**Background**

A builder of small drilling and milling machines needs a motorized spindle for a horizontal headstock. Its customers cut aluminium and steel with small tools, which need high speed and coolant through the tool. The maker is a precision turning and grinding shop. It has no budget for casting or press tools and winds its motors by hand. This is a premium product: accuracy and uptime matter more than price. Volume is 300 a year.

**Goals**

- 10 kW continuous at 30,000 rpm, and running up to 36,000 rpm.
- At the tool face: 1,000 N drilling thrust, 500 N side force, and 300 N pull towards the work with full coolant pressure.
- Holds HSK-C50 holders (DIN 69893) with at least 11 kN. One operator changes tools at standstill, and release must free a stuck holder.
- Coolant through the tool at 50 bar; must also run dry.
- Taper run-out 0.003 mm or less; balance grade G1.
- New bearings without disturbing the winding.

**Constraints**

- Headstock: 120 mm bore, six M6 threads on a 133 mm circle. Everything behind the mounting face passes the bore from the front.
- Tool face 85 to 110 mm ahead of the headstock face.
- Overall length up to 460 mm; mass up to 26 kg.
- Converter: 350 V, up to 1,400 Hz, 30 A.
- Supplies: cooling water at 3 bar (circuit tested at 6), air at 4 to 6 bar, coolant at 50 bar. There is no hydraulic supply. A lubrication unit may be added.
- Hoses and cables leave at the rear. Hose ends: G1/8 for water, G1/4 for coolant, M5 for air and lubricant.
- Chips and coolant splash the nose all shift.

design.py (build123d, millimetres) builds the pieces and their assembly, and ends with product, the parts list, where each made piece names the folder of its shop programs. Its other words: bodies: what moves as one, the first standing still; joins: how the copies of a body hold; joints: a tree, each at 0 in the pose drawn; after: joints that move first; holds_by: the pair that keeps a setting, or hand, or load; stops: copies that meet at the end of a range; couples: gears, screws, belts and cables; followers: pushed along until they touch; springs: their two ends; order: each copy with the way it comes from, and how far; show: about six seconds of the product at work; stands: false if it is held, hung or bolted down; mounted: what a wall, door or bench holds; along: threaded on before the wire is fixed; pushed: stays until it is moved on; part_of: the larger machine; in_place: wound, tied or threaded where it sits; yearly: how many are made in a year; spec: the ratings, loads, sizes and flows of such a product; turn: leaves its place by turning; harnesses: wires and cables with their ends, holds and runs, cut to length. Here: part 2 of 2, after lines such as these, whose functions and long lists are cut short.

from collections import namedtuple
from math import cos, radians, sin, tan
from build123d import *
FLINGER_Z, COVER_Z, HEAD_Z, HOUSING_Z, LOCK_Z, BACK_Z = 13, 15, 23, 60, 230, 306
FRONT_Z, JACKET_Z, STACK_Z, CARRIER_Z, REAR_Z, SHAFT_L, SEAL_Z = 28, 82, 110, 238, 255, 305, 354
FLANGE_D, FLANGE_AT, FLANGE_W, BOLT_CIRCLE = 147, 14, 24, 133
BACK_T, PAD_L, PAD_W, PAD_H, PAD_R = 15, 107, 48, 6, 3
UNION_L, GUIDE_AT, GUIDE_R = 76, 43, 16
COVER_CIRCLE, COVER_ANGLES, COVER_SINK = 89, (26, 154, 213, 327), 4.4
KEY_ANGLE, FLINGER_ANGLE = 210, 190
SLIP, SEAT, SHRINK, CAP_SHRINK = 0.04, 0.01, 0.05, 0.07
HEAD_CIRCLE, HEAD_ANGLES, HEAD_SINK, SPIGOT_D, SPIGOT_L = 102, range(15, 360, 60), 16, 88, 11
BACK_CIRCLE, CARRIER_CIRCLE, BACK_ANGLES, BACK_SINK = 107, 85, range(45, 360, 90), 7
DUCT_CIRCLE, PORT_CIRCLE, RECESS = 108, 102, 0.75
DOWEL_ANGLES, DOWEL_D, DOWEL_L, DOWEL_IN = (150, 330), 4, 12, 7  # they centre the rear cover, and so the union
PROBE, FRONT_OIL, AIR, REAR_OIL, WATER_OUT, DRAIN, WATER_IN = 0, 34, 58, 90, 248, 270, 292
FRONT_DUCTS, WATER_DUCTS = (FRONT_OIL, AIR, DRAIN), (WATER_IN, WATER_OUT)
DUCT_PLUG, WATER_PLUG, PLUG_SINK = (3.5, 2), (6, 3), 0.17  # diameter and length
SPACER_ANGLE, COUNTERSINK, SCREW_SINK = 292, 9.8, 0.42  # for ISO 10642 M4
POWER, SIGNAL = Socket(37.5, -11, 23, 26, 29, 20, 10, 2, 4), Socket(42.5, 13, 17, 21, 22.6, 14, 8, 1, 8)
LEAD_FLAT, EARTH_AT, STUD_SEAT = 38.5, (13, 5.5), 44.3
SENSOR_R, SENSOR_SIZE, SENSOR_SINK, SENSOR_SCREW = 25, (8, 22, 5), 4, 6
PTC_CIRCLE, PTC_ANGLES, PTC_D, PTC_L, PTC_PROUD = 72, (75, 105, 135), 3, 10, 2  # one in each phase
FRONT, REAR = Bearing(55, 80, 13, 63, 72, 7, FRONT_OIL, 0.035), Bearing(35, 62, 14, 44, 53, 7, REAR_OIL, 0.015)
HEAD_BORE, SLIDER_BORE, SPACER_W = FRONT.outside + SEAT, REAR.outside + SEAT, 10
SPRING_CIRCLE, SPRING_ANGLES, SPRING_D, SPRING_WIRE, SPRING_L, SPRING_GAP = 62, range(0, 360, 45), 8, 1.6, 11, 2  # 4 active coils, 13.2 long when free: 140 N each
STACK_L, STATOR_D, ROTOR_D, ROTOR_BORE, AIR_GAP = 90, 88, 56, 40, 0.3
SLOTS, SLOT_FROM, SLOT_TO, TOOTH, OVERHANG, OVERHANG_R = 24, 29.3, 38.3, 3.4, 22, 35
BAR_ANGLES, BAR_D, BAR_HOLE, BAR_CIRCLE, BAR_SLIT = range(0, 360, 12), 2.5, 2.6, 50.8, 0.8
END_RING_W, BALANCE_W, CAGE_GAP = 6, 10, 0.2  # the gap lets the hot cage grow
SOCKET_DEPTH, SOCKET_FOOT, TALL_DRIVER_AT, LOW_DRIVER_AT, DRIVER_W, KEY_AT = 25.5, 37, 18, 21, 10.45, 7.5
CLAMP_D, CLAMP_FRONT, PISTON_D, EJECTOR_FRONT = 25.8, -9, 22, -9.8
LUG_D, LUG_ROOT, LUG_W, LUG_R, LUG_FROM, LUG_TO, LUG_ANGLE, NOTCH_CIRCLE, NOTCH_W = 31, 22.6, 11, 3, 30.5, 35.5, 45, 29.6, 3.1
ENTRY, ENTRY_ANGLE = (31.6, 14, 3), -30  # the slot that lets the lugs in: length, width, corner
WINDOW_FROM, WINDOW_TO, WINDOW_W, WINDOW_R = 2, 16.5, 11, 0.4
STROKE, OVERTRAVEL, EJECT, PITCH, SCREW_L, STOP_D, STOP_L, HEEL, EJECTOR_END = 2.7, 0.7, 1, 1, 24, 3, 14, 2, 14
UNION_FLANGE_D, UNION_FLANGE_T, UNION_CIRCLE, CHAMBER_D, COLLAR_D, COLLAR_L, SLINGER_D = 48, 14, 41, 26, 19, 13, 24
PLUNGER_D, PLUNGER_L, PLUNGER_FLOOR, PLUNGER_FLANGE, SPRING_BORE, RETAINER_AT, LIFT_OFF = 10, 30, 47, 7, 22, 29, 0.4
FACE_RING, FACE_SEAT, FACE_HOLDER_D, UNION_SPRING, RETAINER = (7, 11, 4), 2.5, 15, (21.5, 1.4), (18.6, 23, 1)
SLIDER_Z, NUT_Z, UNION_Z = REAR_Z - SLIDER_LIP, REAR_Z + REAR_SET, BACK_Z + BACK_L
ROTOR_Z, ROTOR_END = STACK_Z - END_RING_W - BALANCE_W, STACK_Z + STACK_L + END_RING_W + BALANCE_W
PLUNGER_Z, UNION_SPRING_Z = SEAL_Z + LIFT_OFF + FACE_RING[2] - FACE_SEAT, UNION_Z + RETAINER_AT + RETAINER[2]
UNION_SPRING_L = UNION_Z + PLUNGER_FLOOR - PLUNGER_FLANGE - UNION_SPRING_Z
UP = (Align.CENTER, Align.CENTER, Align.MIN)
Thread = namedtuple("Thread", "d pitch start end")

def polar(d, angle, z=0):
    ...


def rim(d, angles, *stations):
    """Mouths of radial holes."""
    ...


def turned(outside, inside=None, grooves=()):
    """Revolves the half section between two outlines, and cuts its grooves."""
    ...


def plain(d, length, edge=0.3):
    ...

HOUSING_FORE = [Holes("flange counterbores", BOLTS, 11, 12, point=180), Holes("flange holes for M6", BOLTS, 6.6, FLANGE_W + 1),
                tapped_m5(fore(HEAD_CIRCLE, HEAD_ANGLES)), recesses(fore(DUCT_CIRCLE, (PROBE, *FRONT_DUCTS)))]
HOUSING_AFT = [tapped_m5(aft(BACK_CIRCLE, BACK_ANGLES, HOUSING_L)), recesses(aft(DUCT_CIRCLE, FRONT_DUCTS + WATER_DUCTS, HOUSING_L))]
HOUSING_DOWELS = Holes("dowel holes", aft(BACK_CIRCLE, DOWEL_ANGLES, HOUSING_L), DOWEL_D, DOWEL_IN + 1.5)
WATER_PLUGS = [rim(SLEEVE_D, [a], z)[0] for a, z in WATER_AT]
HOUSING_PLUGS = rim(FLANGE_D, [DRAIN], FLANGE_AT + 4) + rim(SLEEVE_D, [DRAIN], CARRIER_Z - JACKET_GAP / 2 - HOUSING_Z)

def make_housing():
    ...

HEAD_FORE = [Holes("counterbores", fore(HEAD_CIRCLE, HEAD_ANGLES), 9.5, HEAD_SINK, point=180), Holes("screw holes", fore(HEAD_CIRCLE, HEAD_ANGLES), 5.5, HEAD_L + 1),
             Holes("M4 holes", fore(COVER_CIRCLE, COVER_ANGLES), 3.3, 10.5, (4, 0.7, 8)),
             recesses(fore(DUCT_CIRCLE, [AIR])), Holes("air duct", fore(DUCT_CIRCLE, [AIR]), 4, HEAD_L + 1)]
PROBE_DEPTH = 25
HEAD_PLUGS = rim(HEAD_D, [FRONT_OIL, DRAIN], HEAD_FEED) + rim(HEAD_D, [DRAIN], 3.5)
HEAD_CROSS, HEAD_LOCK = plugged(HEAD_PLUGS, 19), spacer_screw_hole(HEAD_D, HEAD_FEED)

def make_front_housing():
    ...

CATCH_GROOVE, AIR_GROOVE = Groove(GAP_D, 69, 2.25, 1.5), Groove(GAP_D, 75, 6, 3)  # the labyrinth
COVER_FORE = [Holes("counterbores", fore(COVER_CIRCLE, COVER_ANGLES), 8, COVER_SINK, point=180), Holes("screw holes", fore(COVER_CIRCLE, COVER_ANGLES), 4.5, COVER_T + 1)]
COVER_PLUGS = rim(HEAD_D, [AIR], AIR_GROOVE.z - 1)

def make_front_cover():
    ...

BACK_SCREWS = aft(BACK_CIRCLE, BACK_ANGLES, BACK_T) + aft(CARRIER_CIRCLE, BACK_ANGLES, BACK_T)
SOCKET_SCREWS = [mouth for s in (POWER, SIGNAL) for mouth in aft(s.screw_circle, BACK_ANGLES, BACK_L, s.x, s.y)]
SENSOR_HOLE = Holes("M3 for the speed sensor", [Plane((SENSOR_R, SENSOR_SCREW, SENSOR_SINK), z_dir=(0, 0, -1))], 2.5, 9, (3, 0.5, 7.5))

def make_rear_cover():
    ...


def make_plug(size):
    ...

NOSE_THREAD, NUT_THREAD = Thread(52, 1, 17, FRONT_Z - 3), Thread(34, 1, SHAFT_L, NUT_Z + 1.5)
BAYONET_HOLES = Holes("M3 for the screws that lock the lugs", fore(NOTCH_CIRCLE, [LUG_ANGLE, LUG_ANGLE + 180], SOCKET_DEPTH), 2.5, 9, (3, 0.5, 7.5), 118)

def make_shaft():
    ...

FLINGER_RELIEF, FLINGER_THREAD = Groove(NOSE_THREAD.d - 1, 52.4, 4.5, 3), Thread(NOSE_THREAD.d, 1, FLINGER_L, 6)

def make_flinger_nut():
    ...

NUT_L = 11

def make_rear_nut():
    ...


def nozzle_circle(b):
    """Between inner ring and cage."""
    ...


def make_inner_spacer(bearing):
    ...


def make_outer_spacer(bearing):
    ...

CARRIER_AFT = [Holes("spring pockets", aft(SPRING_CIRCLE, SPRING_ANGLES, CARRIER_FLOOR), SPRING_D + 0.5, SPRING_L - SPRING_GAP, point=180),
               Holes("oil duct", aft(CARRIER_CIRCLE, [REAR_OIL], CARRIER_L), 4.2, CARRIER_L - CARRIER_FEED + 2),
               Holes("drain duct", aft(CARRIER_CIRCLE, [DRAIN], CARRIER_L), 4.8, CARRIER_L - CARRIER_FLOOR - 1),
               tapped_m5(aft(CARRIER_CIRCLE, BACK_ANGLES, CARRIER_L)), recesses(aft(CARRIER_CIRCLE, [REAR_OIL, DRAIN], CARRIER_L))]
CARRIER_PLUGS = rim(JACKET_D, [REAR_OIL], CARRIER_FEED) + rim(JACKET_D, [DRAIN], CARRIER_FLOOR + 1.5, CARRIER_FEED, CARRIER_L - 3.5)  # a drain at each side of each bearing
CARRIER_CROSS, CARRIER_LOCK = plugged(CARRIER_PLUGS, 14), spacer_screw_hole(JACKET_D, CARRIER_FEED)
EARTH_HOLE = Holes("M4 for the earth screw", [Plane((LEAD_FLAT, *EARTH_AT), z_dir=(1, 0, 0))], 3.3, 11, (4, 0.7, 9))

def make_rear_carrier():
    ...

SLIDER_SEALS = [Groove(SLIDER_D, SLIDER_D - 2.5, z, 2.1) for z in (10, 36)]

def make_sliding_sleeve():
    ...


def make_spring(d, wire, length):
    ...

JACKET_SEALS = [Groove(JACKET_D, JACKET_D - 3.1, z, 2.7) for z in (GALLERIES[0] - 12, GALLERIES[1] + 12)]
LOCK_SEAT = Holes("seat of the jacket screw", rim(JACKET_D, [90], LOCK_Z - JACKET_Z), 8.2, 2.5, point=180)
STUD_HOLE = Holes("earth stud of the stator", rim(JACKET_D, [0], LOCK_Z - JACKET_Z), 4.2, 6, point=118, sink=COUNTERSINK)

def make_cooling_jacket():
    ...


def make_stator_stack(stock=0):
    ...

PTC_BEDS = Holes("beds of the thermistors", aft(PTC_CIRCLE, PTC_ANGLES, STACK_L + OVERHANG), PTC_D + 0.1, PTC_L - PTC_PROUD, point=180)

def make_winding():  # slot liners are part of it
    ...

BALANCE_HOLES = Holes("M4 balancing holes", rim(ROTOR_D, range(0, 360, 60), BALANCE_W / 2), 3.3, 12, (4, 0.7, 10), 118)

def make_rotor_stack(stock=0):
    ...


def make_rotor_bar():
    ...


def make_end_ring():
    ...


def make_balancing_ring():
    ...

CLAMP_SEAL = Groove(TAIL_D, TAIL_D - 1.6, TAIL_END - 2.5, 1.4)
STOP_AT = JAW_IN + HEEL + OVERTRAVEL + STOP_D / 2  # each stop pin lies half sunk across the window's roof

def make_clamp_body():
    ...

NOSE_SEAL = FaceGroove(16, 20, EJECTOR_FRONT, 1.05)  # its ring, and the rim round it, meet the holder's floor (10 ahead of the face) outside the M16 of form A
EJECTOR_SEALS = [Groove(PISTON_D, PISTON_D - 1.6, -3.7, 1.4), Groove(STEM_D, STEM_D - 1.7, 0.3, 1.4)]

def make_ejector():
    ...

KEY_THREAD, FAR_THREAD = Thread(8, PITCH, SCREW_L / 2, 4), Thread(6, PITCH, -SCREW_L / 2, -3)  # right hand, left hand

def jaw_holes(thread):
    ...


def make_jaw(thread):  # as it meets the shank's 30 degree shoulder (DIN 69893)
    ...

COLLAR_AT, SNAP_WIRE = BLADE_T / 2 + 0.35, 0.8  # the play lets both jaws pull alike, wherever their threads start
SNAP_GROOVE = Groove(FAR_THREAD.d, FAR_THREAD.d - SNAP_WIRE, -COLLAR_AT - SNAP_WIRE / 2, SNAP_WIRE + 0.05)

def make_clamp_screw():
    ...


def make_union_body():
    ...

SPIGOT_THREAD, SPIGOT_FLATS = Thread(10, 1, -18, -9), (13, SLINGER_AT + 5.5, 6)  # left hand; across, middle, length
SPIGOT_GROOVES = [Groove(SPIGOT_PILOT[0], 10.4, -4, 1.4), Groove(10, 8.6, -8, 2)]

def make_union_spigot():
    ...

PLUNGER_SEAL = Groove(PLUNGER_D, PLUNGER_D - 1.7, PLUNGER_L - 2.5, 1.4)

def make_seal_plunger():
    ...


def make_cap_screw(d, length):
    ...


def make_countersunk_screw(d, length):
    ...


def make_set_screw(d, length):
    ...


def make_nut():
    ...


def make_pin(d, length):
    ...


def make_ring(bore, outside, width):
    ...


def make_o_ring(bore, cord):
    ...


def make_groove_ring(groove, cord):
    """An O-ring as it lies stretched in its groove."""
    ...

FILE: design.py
def make_snap_ring():
    with BuildPart() as ring:
        with BuildSketch(Plane.XZ), Locations((FAR_THREAD.d / 2, 0)):
            Circle(SNAP_WIRE / 2)
        revolve(axis=Axis.Z, revolution_arc=340)
    return ring.part


def make_retaining_ring():
    bore, outside, width = RETAINER
    with BuildPart() as ring:
        with BuildSketch(Plane.XZ), Locations((bore / 2, 0)):
            Rectangle((outside - bore) / 2, width, align=Align.MIN)
        revolve(axis=Axis.Z, revolution_arc=325)
    return ring.part


def make_bearing_ring(b, outer):  # the row of balls goes with the inner ring, and both shoulders are full
    with BuildPart() as ring:
        turned(plain(b.outside if outer else b.inner_rim, b.width, 0.6), plain(b.outer_rim if outer else b.bore, b.width, 0.6))
        with Locations((0, 0, b.width / 2)):
            Torus((b.bore + b.outside) / 4, b.ball / 2 + SLIP * outer, mode=Mode.SUBTRACT if outer else Mode.ADD)
    return ring.part


def make_socket(s):
    with BuildPart() as socket:
        with BuildSketch():
            RectangleRounded(s.flange, s.flange, 2)
            with PolarLocations(s.screw_circle / 2, 4, 45):
                Circle(1.6, mode=Mode.SUBTRACT)
        extrude(amount=3)
        turned([(s.thread - 2, 3), (s.thread - 2, 14), (s.thread, 14), (s.thread, 26, 0.5)], [(0, 3), (0, 13), (s.thread - 4, 13), (s.thread - 4, 26)])
        with Locations((0, 0, 13)), PolarLocations(s.pin_circle / 2, s.pins):
            Cylinder(s.pin / 2, 9, align=UP)
    return socket.part


def make_speed_sensor():
    width, length, height = SENSOR_SIZE
    with BuildPart() as sensor:
        with BuildSketch():
            SlotOverall(length, width, rotation=90)
        extrude(amount=-height)
        with Locations(Plane((0, SENSOR_SCREW, -height), z_dir=(0, 0, -1))):
            CounterBoreHole(1.6, 3, 3.2)
    return sensor.part


# ---------------------------------------------------------------- Assembly

SPINDLE = Plane((0, 0, FLANGE_D / 2), x_dir=(0, 1, 0), z_dir=(1, 0, 0))
WINDING_END = STACK_Z + STACK_L + OVERHANG


def at(z, angle=0, radius=0):
    return SPINDLE.location * Rot(Z=angle) * Pos(radius, 0, z)


def into(z, mouths, depth=0):
    return [at(z) * mouth.location * Pos(Z=-depth) for mouth in mouths]


EARTH_FACES = [*into(CARRIER_Z, EARTH_HOLE.mouths), at(LOCK_Z, 0, STUD_SEAT) * Rot(Y=-90)]
FRAME_LUG, STATOR_LUG = (face * Pos(Z=1) for face in EARTH_FACES)
DUCT_PLUGS = [(host, p) for host, z, mouths in (("Housing-1", HOUSING_Z, HOUSING_PLUGS), ("Front housing-1", HEAD_Z, HEAD_PLUGS), ("Front cover-1", COVER_Z, COVER_PLUGS),
                                                ("Rear carrier-1", CARRIER_Z, CARRIER_PLUGS)) for p in into(z, mouths, PLUG_SINK)]

if __name__ == "__main__":
    front_rings = [at(FRONT_Z), at(FRONT_Z + FRONT.width + SPACER_W)]
    rear_rings = [at(REAR_Z), at(REAR_Z + REAR.width + SPACER_W)]
    caps = [at(ROTOR_Z), at(ROTOR_END) * Rot(X=180)]
    sealed_faces = [(HOUSING_Z, HOUSING_FORE), (HEAD_Z, HEAD_FORE), (HOUSING_Z, HOUSING_AFT), (CARRIER_Z, CARRIER_AFT)]
    assembly = Compound(children=[
        at(HOUSING_Z) * make_housing(),  # Housing-1
        at(HEAD_Z) * make_front_housing(),  # Front housing-1
        at(COVER_Z) * make_front_cover(),  # Front cover-1
        at(BACK_Z) * make_rear_cover(),  # Rear cover-1
        *[p * make_pin(DOWEL_D, DOWEL_L) for p in into(HOUSING_Z, HOUSING_DOWELS.mouths, DOWEL_IN)],  # Cover dowel
        at(0, KEY_ANGLE) * make_shaft(),  # Shaft-1
        at(FLINGER_Z, FLINGER_ANGLE) * make_flinger_nut(),  # Flinger nut-1
        at(NUT_Z) * make_rear_nut(),  # Rear nut-1
        *[p * make_bearing_ring(FRONT, False) for p in front_rings],  # Front bearing inner
        *[p * make_bearing_ring(FRONT, True) for p in front_rings],  # Front bearing outer
        *[p * make_bearing_ring(REAR, False) for p in rear_rings],  # Rear bearing inner
        *[p * make_bearing_ring(REAR, True) for p in rear_rings],  # Rear bearing outer
        at(FRONT_Z + FRONT.width) * make_inner_spacer(FRONT),  # Front inner spacer-1
        at(FRONT_Z + FRONT.width) * make_outer_spacer(FRONT),  # Front outer spacer-1
        at(REAR_Z + REAR.width) * make_inner_spacer(REAR),  # Rear inner spacer-1
        at(REAR_Z + REAR.width) * make_outer_spacer(REAR),  # Rear outer spacer-1
        at(CARRIER_Z) * make_rear_carrier(),  # Rear carrier-1
        at(SLIDER_Z) * make_sliding_sleeve(),  # Sliding sleeve-1
        *[at(SLIDER_Z + g.z) * make_groove_ring(g, 1.5) for g in SLIDER_SEALS],  # Sleeve O-ring
        *[p * make_countersunk_screw(4, 20) for z, h in ((HEAD_Z, HEAD_LOCK), (CARRIER_Z, CARRIER_LOCK)) for p in into(z, h.mouths, SCREW_SINK)],  # Spacer screw
        *[at(SLIDER_Z - SPRING_L, a, SPRING_CIRCLE / 2) * make_spring(SPRING_D, SPRING_WIRE, SPRING_L) for a in SPRING_ANGLES],  # Preload spring
        at(JACKET_Z) * make_cooling_jacket(),  # Cooling jacket-1
        *[at(JACKET_Z + g.z) * make_groove_ring(g, 2) for g in JACKET_SEALS],  # Jacket O-ring
        into(JACKET_Z, LOCK_SEAT.mouths, LOCK_SEAT.depth - 10)[0] * make_set_screw(8, 10),  # Jacket screw-1
        at(STACK_Z) * make_stator_stack(),  # Stator stack-1
        at(STACK_Z) * make_winding(),  # Winding-1
        *[p * make_pin(PTC_D, PTC_L) for p in into(STACK_Z, PTC_BEDS.mouths, PTC_BEDS.depth)],  # Thermistor
        at(STACK_Z) * make_rotor_stack(),  # Rotor stack-1
        *[at(STACK_Z - END_RING_W, a, BAR_CIRCLE / 2) * make_rotor_bar() for a in BAR_ANGLES],  # Rotor bar
        *[at(z) * make_end_ring() for z in (STACK_Z - END_RING_W, STACK_Z + STACK_L)],  # End ring
        *[p * make_balancing_ring() for p in caps],  # Balancing ring
        *[p * mouth.location * Pos(Z=-1) * make_set_screw(4, 4) for p in caps for mouth in BALANCE_HOLES.mouths[::3]],  # Balancing screw
        at(0, KEY_ANGLE) * make_clamp_body(),  # Clamp body-1
        at(0, KEY_ANGLE) * make_ejector(),  # Ejector-1
        at(0, KEY_ANGLE, -STROKE) * make_jaw(KEY_THREAD),  # Key jaw-1
        at(0, KEY_ANGLE + 180, -STROKE) * make_jaw(FAR_THREAD),  # Far jaw-1
        at(KEY_AT, KEY_ANGLE) * Rot(Y=90) * make_clamp_screw(),  # Clamp screw-1
        at(KEY_AT, KEY_ANGLE, SNAP_GROOVE.z) * Rot(Y=90) * make_snap_ring(),  # Snap ring-1
        *[at(WINDOW_TO, KEY_ANGLE + a, STOP_AT) * Rot(X=90) * Pos(Z=-STOP_L / 2) * make_pin(STOP_D, STOP_L) for a in (0, 180)],  # Stop pin
        *[at(z + g.z) * make_groove_ring(g, 1) for z, g in ((0, EJECTOR_SEALS[1]), (PLUNGER_Z, PLUNGER_SEAL))],  # Stem O-ring
        *[at(g.z) * make_groove_ring(g, 1) for g in (CLAMP_SEAL, EJECTOR_SEALS[0])],  # Clamp O-ring
        at(NOSE_SEAL.z + NOSE_SEAL.depth - 0.75) * make_o_ring(15.5, 1.5),  # Holder O-ring-1
        *[at(0, KEY_ANGLE) * mouth.location * Pos(Z=-0.5) * make_set_screw(3, 10) for mouth in BAYONET_HOLES.mouths],  # Bayonet screw
        at(UNION_Z) * make_union_body(),  # Union body-1
        *[at(UNION_Z + UNION_FLANGE_T, a, UNION_CIRCLE / 2) * make_cap_screw(3, 20) for a in BACK_ANGLES],  # Union screw
        at(SHAFT_L) * make_union_spigot(),  # Union spigot-1
        at(SHAFT_L + SPIGOT_GROOVES[0].z) * make_groove_ring(SPIGOT_GROOVES[0], 1),  # Spigot O-ring-1
        at(PLUNGER_Z) * make_seal_plunger(),  # Seal plunger-1
        *[at(z) * make_ring(*FACE_RING) for z in (SEAL_Z - FACE_RING[2], SEAL_Z + LIFT_OFF)],  # Face ring
        at(UNION_SPRING_Z) * make_spring(*UNION_SPRING, UNION_SPRING_L),  # Union spring-1
        at(UNION_Z + RETAINER_AT) * make_retaining_ring(),  # Retaining ring-1
        into(UNION_Z, rim(2 * GUIDE_R, [90], GUIDE_AT))[0] * make_cap_screw(4, 8),  # Guide screw-1
        at(UNION_Z) * Pos(POWER.x, POWER.y) * make_socket(POWER),  # Power socket-1
        at(UNION_Z) * Pos(SIGNAL.x, SIGNAL.y) * make_socket(SIGNAL),  # Signal socket-1
        at(BACK_Z + SENSOR_SINK, 0, SENSOR_R) * make_speed_sensor(),  # Speed sensor-1
        at(HOUSING_Z - PROBE_DEPTH, PROBE, DUCT_CIRCLE / 2) * make_pin(4, 20),  # Bearing probe-1
        *[p * make_ring(4.3, 9, 1) for p in EARTH_FACES],  # Earth washer
        FRAME_LUG * make_cap_screw(4, 8),  # Earth screw-1
        into(JACKET_Z, STUD_HOLE.mouths, SCREW_SINK)[0] * make_countersunk_screw(4, 10),  # Earth stud-1
        STATOR_LUG * make_nut(),  # Earth nut-1
        *[p * make_cap_screw(4, 10) for p in into(COVER_Z, COVER_FORE[0].mouths, COVER_SINK)],  # Cover screw
        *[p * make_cap_screw(5, 30) for p in into(HEAD_Z, HEAD_FORE[0].mouths, HEAD_SINK)],  # Housing screw
        *[p * make_cap_screw(5, 16) for p in into(BACK_Z, BACK_SCREWS, BACK_SINK)],  # Rear screw
        *[p * make_cap_screw(3, 8) for p in into(BACK_Z, SOCKET_SCREWS, -3) + into(BACK_Z, SENSOR_HOLE.mouths, -1.8)],  # Small screw
        *[p * make_plug(WATER_PLUG) for p in into(HOUSING_Z, WATER_PLUGS, PLUG_SINK)],  # Water plug
        *[p * make_plug(DUCT_PLUG) for _, p in DUCT_PLUGS],  # Duct plug
        at(BACK_Z + RECESS / 2) * make_o_ring(116, 1),  # Cover O-ring-1
        *[p * make_o_ring(5, 1) for z, holes in sealed_faces for h in holes if h.depth == RECESS for p in into(z, h.mouths, RECESS / 2)],  # Duct O-ring
    ])


def point(z, angle=0, d=0):
    return list(at(z, angle, d / 2).position)


def outward(angle):
    return [0, cos(radians(angle)), sin(radians(angle))]


def copies(name, last, first=1):
    return [f"{name}-{k}" for k in range(first, last + 1)]


def put(names, way=None, travel=30):
    return {"put": [names] if isinstance(names, str) else names, **({"from": way, "travel": travel} if way else {})}


def threads(male=(), female=()):
    return [{"male": t in male, "d": t.d, "pitch": t.pitch, "from": [0, 0, t.start], "to": [0, 0, t.end]} for t in (*male, *female)]


def tapped(*patterns):
    return [{"male": False, "d": h.tap[0], "pitch": h.tap[1], "from": m.origin, "to": m.origin - m.z_dir * h.tap[2]} for h in patterns for m in h.mouths]


def made(name, material, finish, **more):
    return name, {"folder": name.lower().replace(" ", "_"), "material": material, "finish": finish, **more}


def bought(name, sold_as, **more):
    return name, {"bought": sold_as, **more}


def socket_pin(s, pin=None):
    return list((at(UNION_Z) * Pos(s.x, s.y) * Pos(polar(s.pin_circle, 360 * pin / s.pins) if pin else (0, 0, 0))).position)


def harness(name, s, ends, holds, runs, wires, links=()):
    """Leads that end in socket s. A wire is: net, where it starts, its pin, size and colour, amps; links don't reach the socket."""
    socket = {"on": "Power socket-1" if s == POWER else "Signal socket-1", "by": "solder", "at": socket_pin(s), "out": AHEAD, "pins": {w[0]: socket_pin(s, w[2]) for w in wires}}
    return {"name": name, "after": "@carrier", "ends": {**ends, "socket": socket}, "holds": holds, "runs": runs, "wires": [*[[*w[:2], f"socket.{w[0]}", *w[3:]] for w in wires], *links]}


def twisted(*via):
    return {"via": list(via), "cover": "twisted"}


def in_channel(z, across, above=4.5):
    return list(SPINDLE.from_local_coords((LEAD_FLAT + above, across, CARRIER_Z + z)))


AHEAD, BEHIND = [-1, 0, 0], [1, 0, 0]
TURN = 360 / PITCH  # degrees of the key for a millimetre of each jaw

product = {
    "name": "Motor spindle, 120 mm, HSK-C50",
    "yearly": 300,
    "stands": False, "mounted": ["Housing-1"], "part_of": "drilling and milling machine",
    "pieces": dict([
        made("Housing", "alloy steel 42CrMo4", "polished steel"),
        made("Front housing", "steel C45", "matt zinc steel"),
        made("Front cover", "steel C45", "blackened steel"),
        made("Rear cover", "aluminium 6061-T6", "black anodised"),
        made("Shaft", "nitriding steel 31CrMoV9", "steel", threads=threads([NOSE_THREAD, NUT_THREAD], [Thread(10, 1, SHAFT_L - 8, SHAFT_L - 20)])),
        made("Flinger nut", "alloy steel 42CrMo4", "steel", threads=threads(female=[FLINGER_THREAD])),
        made("Rear nut", "alloy steel 42CrMo4", "steel", threads=threads(female=[Thread(NUT_THREAD.d, 1, 0, NUT_L)])),
        *[made(f"{end} {ring} spacer", "bearing steel 100Cr6", "steel") for end in ("Front", "Rear") for ring in ("inner", "outer")],
        made("Rear carrier", "steel C45", "steel"),
        made("Sliding sleeve", "bearing steel 100Cr6", "steel"),
        made("Preload spring", "spring steel", "steel"),
        made("Cooling jacket", "aluminium 6061-T6", "anodised aluminium"),
        made("Stator stack", "electrical steel NO20", "steel"),
        made("Winding", "copper winding", "copper"),
        made("Rotor stack", "electrical steel M270-35A", "steel"),
        made("Rotor bar", "copper ETP", "copper"),
        made("End ring", "copper CuCr1Zr", "copper"),
        made("Balancing ring", "titanium grade 5", "titanium"),
        made("Clamp body", "alloy steel 42CrMo4", "blackened steel"),
        made("Ejector", "stainless steel 420", "stainless steel"),
        made("Key jaw", "nitriding steel 31CrMoV9", "blackened steel", threads=tapped(jaw_holes(KEY_THREAD)[0])),
        made("Far jaw", "nitriding steel 31CrMoV9", "blackened steel", threads=tapped(jaw_holes(FAR_THREAD)[0])),
        made("Clamp screw", "alloy steel 42CrMo4", "blackened steel", threads=threads([KEY_THREAD, FAR_THREAD])),
        made("Union body", "brass C360", "nickel"),
        made("Union spigot", "stainless steel 303", "stainless steel", threads=threads([SPIGOT_THREAD])),
        made("Seal plunger", "stainless steel 303", "stainless steel"),
        made("Union spring", "stainless steel 304", "stainless steel"),
        *[made(f"{kind} plug", "stainless steel 303", "stainless steel") for kind in ("Water", "Duct")],
        *[bought(f"Front bearing {ring}", "high-speed hybrid angular contact ball bearing 71911, 55x80x13, 25 degrees, 44000 rpm on oil-air", material="steel")
          for ring in ("inner", "outer")],  # of its 0.08 of radial play the tight seat leaves 0.05, or 19 degrees
        *[bought(f"Rear bearing {ring}", "hybrid angular contact ball bearing 7007, 35x62x14", material="steel") for ring in ("inner", "outer")],
        bought("Face ring", "lapped silicon carbide ring 7x11x4, 80 bar", material="silicon carbide", finish="dark grey plastic", grams=0.7),
        bought("Power socket", "M23 power flange socket with gasket, 3+PE in a chambered insert that unclips, 630 V 28 A", finish="nickel", grams=50),
        bought("Signal socket", "M17 signal flange socket with gasket, 8 pins in an insert that unclips, 60 V 3 A", finish="nickel", grams=28),
        bought("Speed sensor", "flat inductive sensor 8x22x5 with leads, 24 V, 5 kHz", finish="black plastic"),
        bought("Thermistor", "PTC winding thermistor 130 C with leads", finish="black plastic"),
        bought("Bearing probe", "Pt100 temperature probe 4 x 20 with leads", finish="stainless steel", grams=2),
        *[bought(f"{place} O-ring", f"ORING {size}", material="rubber FKM") for place, size in
          dict(Jacket="94x2", Sleeve="69x1.5", Duct="5x1", Cover="116x1", Holder="15.5x1.5", Stem="8x1", Clamp="20x1", Spigot="10x1").items()],
        bought("Cover screw", "ISO4762 M4x10", finish="blackened steel"), bought("Housing screw", "ISO4762 M5x30"), bought("Rear screw", "ISO4762 M5x16"),
        bought("Small screw", "ISO4762 M3x8"), bought("Union screw", "ISO4762 M3x20"), bought("Guide screw", "ISO4762 M4x8", finish="stainless steel"),
        bought("Earth screw", "ISO4762 M4x8"), bought("Earth washer", "conical lock washer DIN 6796 M4, 4.3x9x1", material="spring steel", finish="zinc steel"),
        bought("Jacket screw", "ISO4026 M8x10", finish="blackened steel"),
        bought("Earth stud", "ISO10642 M4x10", finish="zinc steel"), bought("Earth nut", "ISO4032 M4", finish="zinc steel"),
        bought("Spacer screw", "ISO10642 M4x20"), bought("Bayonet screw", "ISO4026 M3x10"),
        bought("Balancing screw", "ISO4026 M4x4"),  # holes and lengths are chosen when the finished rotor is balanced
        bought("Cover dowel", "ISO2338 4x12"), bought("Stop pin", "hardened dowel pin ISO 8734 3x14", material="steel"),
        bought("Snap ring", "round wire snap ring DIN 7993 A6", material="spring steel", flexible=True),
        bought("Retaining ring", "flat wire snap ring for a 22 bore, 18.6x23x1", material="stainless spring steel 301", flexible=True),
    ]),
    "bodies": {
        "frame": ["Housing-1"],  # the sliding sleeve follows the shaft's growth on its springs by a few tenths
        "shaft": ["Shaft-1", "Flinger nut-1", "Rear nut-1", *copies("Front bearing inner", 2), *copies("Rear bearing inner", 2), "Front inner spacer-1", "Rear inner spacer-1",
                  "Rotor stack-1", *copies("Rotor bar", len(BAR_ANGLES)), *copies("End ring", 2), *copies("Balancing ring", 2), *copies("Balancing screw", 4),
                  "Clamp body-1", *copies("Bayonet screw", 2), *copies("Stop pin", 2), "Clamp O-ring-1", "Union spigot-1", "Spigot O-ring-1", "Face ring-1"],
        "screw": ["Clamp screw-1", "Snap ring-1"], "key jaw": ["Key jaw-1"], "far jaw": ["Far jaw-1"],
        "ejector": ["Ejector-1", "Clamp O-ring-2", "Stem O-ring-1", "Holder O-ring-1"],
        "plunger": ["Seal plunger-1", "Face ring-2", "Stem O-ring-2"],
    },
    "joins": [  # thread locker holds the shaft nuts and seals the fixing screws, and is not listed
        *[[c, "Shaft-1", "press"] for c in ["Rotor stack-1", *copies("Balancing ring", 2), *copies("Front bearing inner", 2), *copies("Rear bearing inner", 2)]],  # shrunk on warm
        *[[bar, ring, "solder"] for bar in copies("Rotor bar", len(BAR_ANGLES)) for ring in copies("End ring", 2)],  # silver brazed by torch
        *[[bar, "Rotor stack-1", "glue"] for bar in copies("Rotor bar", len(BAR_ANGLES))],  # resin, drawn in through the slits under vacuum once the rotor is on its shaft
        *[[ring, cap, "press"] for ring, cap in zip(copies("End ring", 2), copies("Balancing ring", 2))],
        ["Stator stack-1", "Cooling jacket-1", "press"], *[[c, "Winding-1", "glue"] for c in ["Stator stack-1", *copies("Thermistor", 3)]],  # a shrink fit and varnish
        *[[f"Duct plug-{k}", host, "press"] for k, (host, _) in enumerate(DUCT_PLUGS, 1)], *[[plug, "Housing-1", "press"] for plug in copies("Water plug", 2)],
        ["Bearing probe-1", "Front housing-1", "glue"], *[[pin, "Housing-1", "press"] for pin in copies("Cover dowel", 2)],
        *[[pin, "Clamp body-1", "glue"] for pin in copies("Stop pin", 2)],  # retaining compound
        ["Face ring-1", "Union spigot-1", "glue"], ["Face ring-2", "Seal plunger-1", "glue"],
        ["Holder O-ring-1", "Ejector-1", "press"],  # stretched by 0.5 over the nose
    ],
    "joints": [
        {"name": "run", "type": "hinge", "on": "frame", "moves": "shaft", "at": point(FRONT_Z), "axis": AHEAD},
        *[{"name": jaw, "type": "slide", "on": "shaft", "moves": jaw, "at": point(KEY_AT), "axis": outward(KEY_ANGLE + a), "range": [-EJECT, STROKE + OVERTRAVEL]}
          for jaw, a in (("key jaw", 0), ("far jaw", 180))],
        {"name": "key", "type": "hinge", "on": "shaft", "moves": "screw", "at": point(KEY_AT), "axis": outward(KEY_ANGLE + 180), "range": [-EJECT * TURN, (STROKE + OVERTRAVEL) * TURN]},
        {"name": "eject", "type": "slide", "on": "shaft", "moves": "ejector", "at": point(0), "axis": AHEAD, "range": [0, EJECT]},
        {"name": "seal", "type": "slide", "on": "frame", "moves": "plunger", "at": point(SEAL_Z), "axis": AHEAD, "range": [0, LIFT_OFF], "holds_by": "load"},  # coolant of 10 bar or more keeps it shut
    ],
    "stops": [*[{"joint": jaw.lower(), "at": end, "between": [f"{jaw}-1", stop]} for jaw, pin in zip(("Key jaw", "Far jaw"), copies("Stop pin", 2))
                for end, stop in ((-EJECT, "Ejector-1"), (STROKE + OVERTRAVEL, pin))],
              {"joint": "seal", "at": 0, "between": ["Seal plunger-1", "Union body-1"]}, {"joint": "seal", "at": LIFT_OFF, "between": ["Face ring-2", "Face ring-1"]}],
    "springs": [{"copy": "Union spring-1", "from": ["frame", point(UNION_SPRING_Z)], "to": ["plunger", point(UNION_SPRING_Z + UNION_SPRING_L)]}],
    "couples": [{"follows": "key jaw", "drive": "key", "ratio": 1 / TURN, "between": ["Key jaw-1", "Clamp screw-1"]},
                {"follows": "far jaw", "drive": "key", "ratio": 1 / TURN, "between": ["Far jaw-1", "Clamp screw-1"], "left": True}],
    "followers": [{"joint": "eject", "between": ["Ejector-1", "Key jaw-1"], "pushed": True}],  # both jaws lift it, and the next holder pushes it back
    "order": [  # threaded pieces are turned in, and both jaws are drawn on together by turning their screw
        {"group": "rotor", "steps": [put("Rotor stack-1"), put(copies("Rotor bar", len(BAR_ANGLES)), BEHIND, 110), put("End ring-1", AHEAD), put("End ring-2", BEHIND),
                                     put("Balancing ring-1", AHEAD), put("Balancing ring-2", BEHIND)]},
        {"group": "head", "steps": [put("Front housing-1"), put("Duct plug-3", outward(FRONT_OIL)), put(copies("Duct plug", 5, 4), outward(DRAIN)), put("Bearing probe-1", BEHIND, 50)]},
        {"group": "piston", "steps": [put("Ejector-1"), put("Clamp O-ring-2", AHEAD), put("Stem O-ring-1", BEHIND), put("Holder O-ring-1", AHEAD)]},
        {"group": "cartridge", "steps": [put("Clamp body-1"), put("Clamp O-ring-1", BEHIND), put("@piston", AHEAD), put("Clamp screw-1", outward(KEY_ANGLE)), put("Snap ring-1", outward(KEY_ANGLE + 180)),
                                         put("Key jaw-1", outward(KEY_ANGLE)), put("Far jaw-1", outward(KEY_ANGLE + 180)), put(copies("Stop pin", 2), outward(KEY_ANGLE + 90))]},
        {"group": "shaft module", "steps": [
            put("Shaft-1"), put("@rotor", BEHIND, 220),
            put(["Front bearing inner-2", "Front bearing outer-2"], AHEAD, 70), put("Front inner spacer-1", AHEAD, 60), put("Front outer spacer-1", AHEAD, 60),
            put(["Front bearing inner-1", "Front bearing outer-1"], AHEAD, 50), put("Flinger nut-1", AHEAD),
            {**put("@cartridge", AHEAD, 50), "turn": {"at": point(0), "axis": BEHIND, "angle": ENTRY_ANGLE - LUG_ANGLE}}, put(copies("Bayonet screw", 2), AHEAD, 50),
            *[put(copies("Balancing screw", 4)[k::2], outward(180 * k)) for k in (0, 1)],  # balanced now, in two planes to G1, with a master holder clamped
            put("@head", BEHIND, 290), put("Spacer screw-1", outward(SPACER_ANGLE))]},
        {"group": "stator", "steps": [put("Stator stack-1"), {"put": ["Winding-1"], "in_place": "wound"}, put(copies("Thermistor", 3), BEHIND), put("Cooling jacket-1", AHEAD, 160),
                                      put("Earth stud-1", outward(0)), put("Earth washer-2", outward(180)), put("Earth nut-1", outward(180)),
                                      put("Jacket O-ring-1", AHEAD), put("Jacket O-ring-2", BEHIND)]},
        {"group": "cover", "steps": [put("Front cover-1"), put("Duct plug-6", outward(AIR))]},
        {"group": "sleeve", "steps": [put("Sliding sleeve-1"), put("Sleeve O-ring-1", AHEAD), put("Sleeve O-ring-2", BEHIND), put(["Rear bearing inner-1", "Rear bearing outer-1"], BEHIND, 60),
                                      put("Rear inner spacer-1", BEHIND, 50), put("Rear outer spacer-1", BEHIND, 50), put(["Rear bearing inner-2", "Rear bearing outer-2"], BEHIND)]},
        {"group": "carrier", "steps": [put("Rear carrier-1"), put("Duct plug-7", outward(REAR_OIL)), put(copies("Duct plug", 10, 8), outward(DRAIN)),
                                       put(copies("Preload spring", 8), BEHIND, 70), put("@sleeve", BEHIND, 60), put("Spacer screw-2", outward(SPACER_ANGLE)),
                                       put("Earth washer-1", outward(0)), put("Earth screw-1", outward(0))]},
        {"group": "back", "steps": [put("Rear cover-1"), put("Speed sensor-1", AHEAD), put("Small screw-9", AHEAD), put("Cover O-ring-1", AHEAD)]},
        {"group": "spigot", "steps": [put("Union spigot-1"), put("Spigot O-ring-1", AHEAD), put("Face ring-1", BEHIND)]},
        {"group": "plunger", "steps": [put("Seal plunger-1"), put("Stem O-ring-2", BEHIND), put("Face ring-2", AHEAD)]},
        {"group": "union", "steps": [put("Union body-1"), put("@plunger", AHEAD, 80), put("Guide screw-1", outward(90)), put("Union spring-1", AHEAD, 50), put("Retaining ring-1", AHEAD, 40)]},
        put("Housing-1"), put(copies("Duct plug", 2), outward(DRAIN)), put("Water plug-1", outward(WATER_IN)), put("Water plug-2", outward(WATER_OUT)),
        put(copies("Cover dowel", 2), BEHIND), put("@stator", BEHIND, 230), put("Jacket screw-1", outward(90)),
        put(copies("Duct O-ring", 4), AHEAD), put("@shaft module", AHEAD, 250), put(copies("Housing screw", 6), AHEAD, 80),
        put("Duct O-ring-5", AHEAD), put("@cover", AHEAD, 45), put(copies("Cover screw", 4), AHEAD),
        put("@carrier", BEHIND, 80), put("Rear nut-1", BEHIND),  # pushed home by the inner rings, so the balls carry none of the force
        put(copies("Duct O-ring", 12, 6), BEHIND), put("@back", BEHIND, 60), put(copies("Rear screw", 8), BEHIND, 40),
        put("Power socket-1", BEHIND), put("Signal socket-1", BEHIND), put(copies("Small screw", 8), BEHIND, 40),
        put("@spigot", BEHIND, 70), put("@union", BEHIND, 60), put(copies("Union screw", 4), BEHIND, 90),
    ],
    "harnesses": [
        harness("Motor", POWER, {"winding": {"on": "Winding-1", "by": "lead", "at": point(WINDING_END, -20, 73), "out": BEHIND}}, {},
                [["winding", 134, in_channel(6, -12), in_channel(28, -17), in_channel(54, -5), "socket"]],
                [[net, f"winding.{k + 1}", k + 2, f"AWG12 PTFE 600 V {colour}", 25] for k, (net, colour) in enumerate(zip("UVW", ("brown", "black", "grey")))]),
        harness("Earth", POWER, {"frame": {"on": "Earth screw-1", "by": "ring M4", "at": FRAME_LUG.position, "out": BEHIND, "row": outward(0), "after": "Earth screw-1"},
                                 "stator": {"on": "Earth stud-1", "by": "ring M4", "at": STATOR_LUG.position, "out": BEHIND, "row": outward(180), "after": "Earth nut-1"},
                                 "joint": {"by": "splice", "at": in_channel(62, 5), "along": BEHIND}}, {},
                [["frame", 48, "joint"], ["stator", 65, "joint"], ["joint", 34, "socket"]],
                [["PE", "joint.1", 1, "AWG12 PTFE green-yellow"]], [["PE", f"{end}.1", "joint.1", "AWG12 PTFE green-yellow"] for end in ("frame", "stator")]),
        harness("Thermistors", SIGNAL, {f"ptc{k}": {"on": f"Thermistor-{k}", "by": "lead", "at": point(WINDING_END + PTC_PROUD, a, PTC_CIRCLE), "out": BEHIND} for k, a in enumerate(PTC_ANGLES, 1)},
                {"fork": {"at": point(WINDING_END + 10, 45, 78), "along": outward(-45)}},
                [["ptc1", 25, "fork"], ["ptc2", 48, "fork"], ["ptc3", 65, "fork"], twisted("fork", 125, in_channel(4, 22, 2.5), in_channel(55, 20, 2.5), "socket")],
                [["PTC1", "ptc1.1", 1, "AWG26 PTFE blue", 0.01], ["PTC2", "ptc3.2", 2, "AWG26 PTFE blue", 0.01]],
                [[f"LINK{k}", f"ptc{k}.2", f"ptc{k + 1}.1", "AWG26 PTFE yellow", 0.01] for k in (1, 2)]),
        harness("Bearing probe", SIGNAL, {"probe": {"on": "Bearing probe-1", "by": "lead", "at": point(HOUSING_Z - PROBE_DEPTH + 20, PROBE, DUCT_CIRCLE), "out": BEHIND}},
                {"mouth": {"at": point(BACK_Z - 2, PROBE, DUCT_CIRCLE), "along": BEHIND}},
                [{"via": ["probe", 251, "mouth"], "cover": "sleeve"}, twisted("mouth", 56, point(BACK_Z + 6, 15, 102), "socket")],
                [["RTD1", "probe.1", 8, "AWG26 PTFE red", 0.01], ["RTD2", "probe.2", 7, "AWG26 PTFE white", 0.01]]),
        harness("Speed sensor", SIGNAL, {"sensor": {"on": "Speed sensor-1", "by": "lead", "at": point(BACK_Z + 2, 0, 2 * SENSOR_R + SENSOR_SIZE[0]), "out": outward(0)}}, {},
                [twisted("sensor", 50, point(BACK_Z + 4, 20, 82), "socket")],
                [[net, f"sensor.{k + 1}", k + 3, f"AWG28 PTFE {colour}", 0.02] for k, (net, colour) in enumerate((("+24V", "brown"), ("SPEED", "black"), ("0V", "blue")))]),
    ],
    "spec": {
        "volts": 350, "watts": 11000, "size": [413, None, None], "grams": 23000,
        "mates": [["Shaft-1", "HSK-A50 spindle", point(0), AHEAD],  # form C, which has the taper, face and drive keys of form A
                  ["Union body-1", "G1/4 port", point(UNION_Z + UNION_L), BEHIND],
                  *[["Rear cover-1", "G1/8 port", point(BACK_Z + BACK_T, a, PORT_CIRCLE), BEHIND] for a in WATER_DUCTS],
                  ["Housing-1", "PCD 133"], ["Shaft-1", "shaft seat 7007"], ["Sliding sleeve-1", "housing seat 7007"]],
        "work": [{"drive": "key", "by": "hand", "out": "key jaw", "travel": EJECT + STROKE + OVERTRAVEL, "newtons": 4800, "rated": 10000}],  # 10 Nm on a 4 mm hex key, with MoS2 paste on threads and jaws
        "loads": [{"on": "Shaft-1", "newtons": 1000, "way": BEHIND, "at": point(0)}, {"on": "Shaft-1", "newtons": 500, "way": outward(0), "at": point(0)},
                  {"joint": "run", "newton_metres": 3.5}, {"joint": "key", "newton_metres": 10}, {"on": "Clamp body-1", "newtons": 22000, "way": AHEAD, "at": point(WINDOW_FROM)},
                  {"in": "Housing-1", "bar": 6}, {"in": "Union body-1", "bar": 50}],
        "flows": [{"of": "inhibited water-glycol", "bar": 6, "in": point(BACK_Z + 10, WATER_IN, PORT_CIRCLE), "out": point(BACK_Z + 10, WATER_OUT, PORT_CIRCLE), "bore": 2},
                  {"of": "coolant", "bar": 50, "in": point(UNION_Z + UNION_L - 5), "out": point(EJECTOR_FRONT + 2), "open": {"seal": LIFT_OFF}, "bore": 1},
                  {"of": "air", "bar": 5, "in": point(BACK_Z + 10, AIR, DUCT_CIRCLE), "out": point(COVER_Z + AIR_GROOVE.z, AIR, 66), "bore": 1.5},
                  {"of": "oil", "bar": 5, "in": point(BACK_Z + 10, FRONT_OIL, DUCT_CIRCLE), "out": point(FRONT_Z + FRONT.width + 1, FRONT_OIL, nozzle_circle(FRONT)), "bore": 1},
                  {"of": "oil", "bar": 5, "in": point(BACK_Z + 10, REAR_OIL, CARRIER_CIRCLE), "out": point(REAR_Z + REAR.width + 1, REAR_OIL, nozzle_circle(REAR)), "bore": 1}],
    },
    "show": [{"move": {"key": STROKE * TURN}, "seconds": 1.5}, {"move": {"seal": LIFT_OFF}, "seconds": 0.1}, {"move": {"run": 1080}, "seconds": 3, "steady": True},
             {"move": {"seal": 0}, "seconds": 0.1}, {"move": {"key": -EJECT * TURN}, "seconds": 1.5}, {"move": {"key": 0}, "seconds": 0.5}],
}
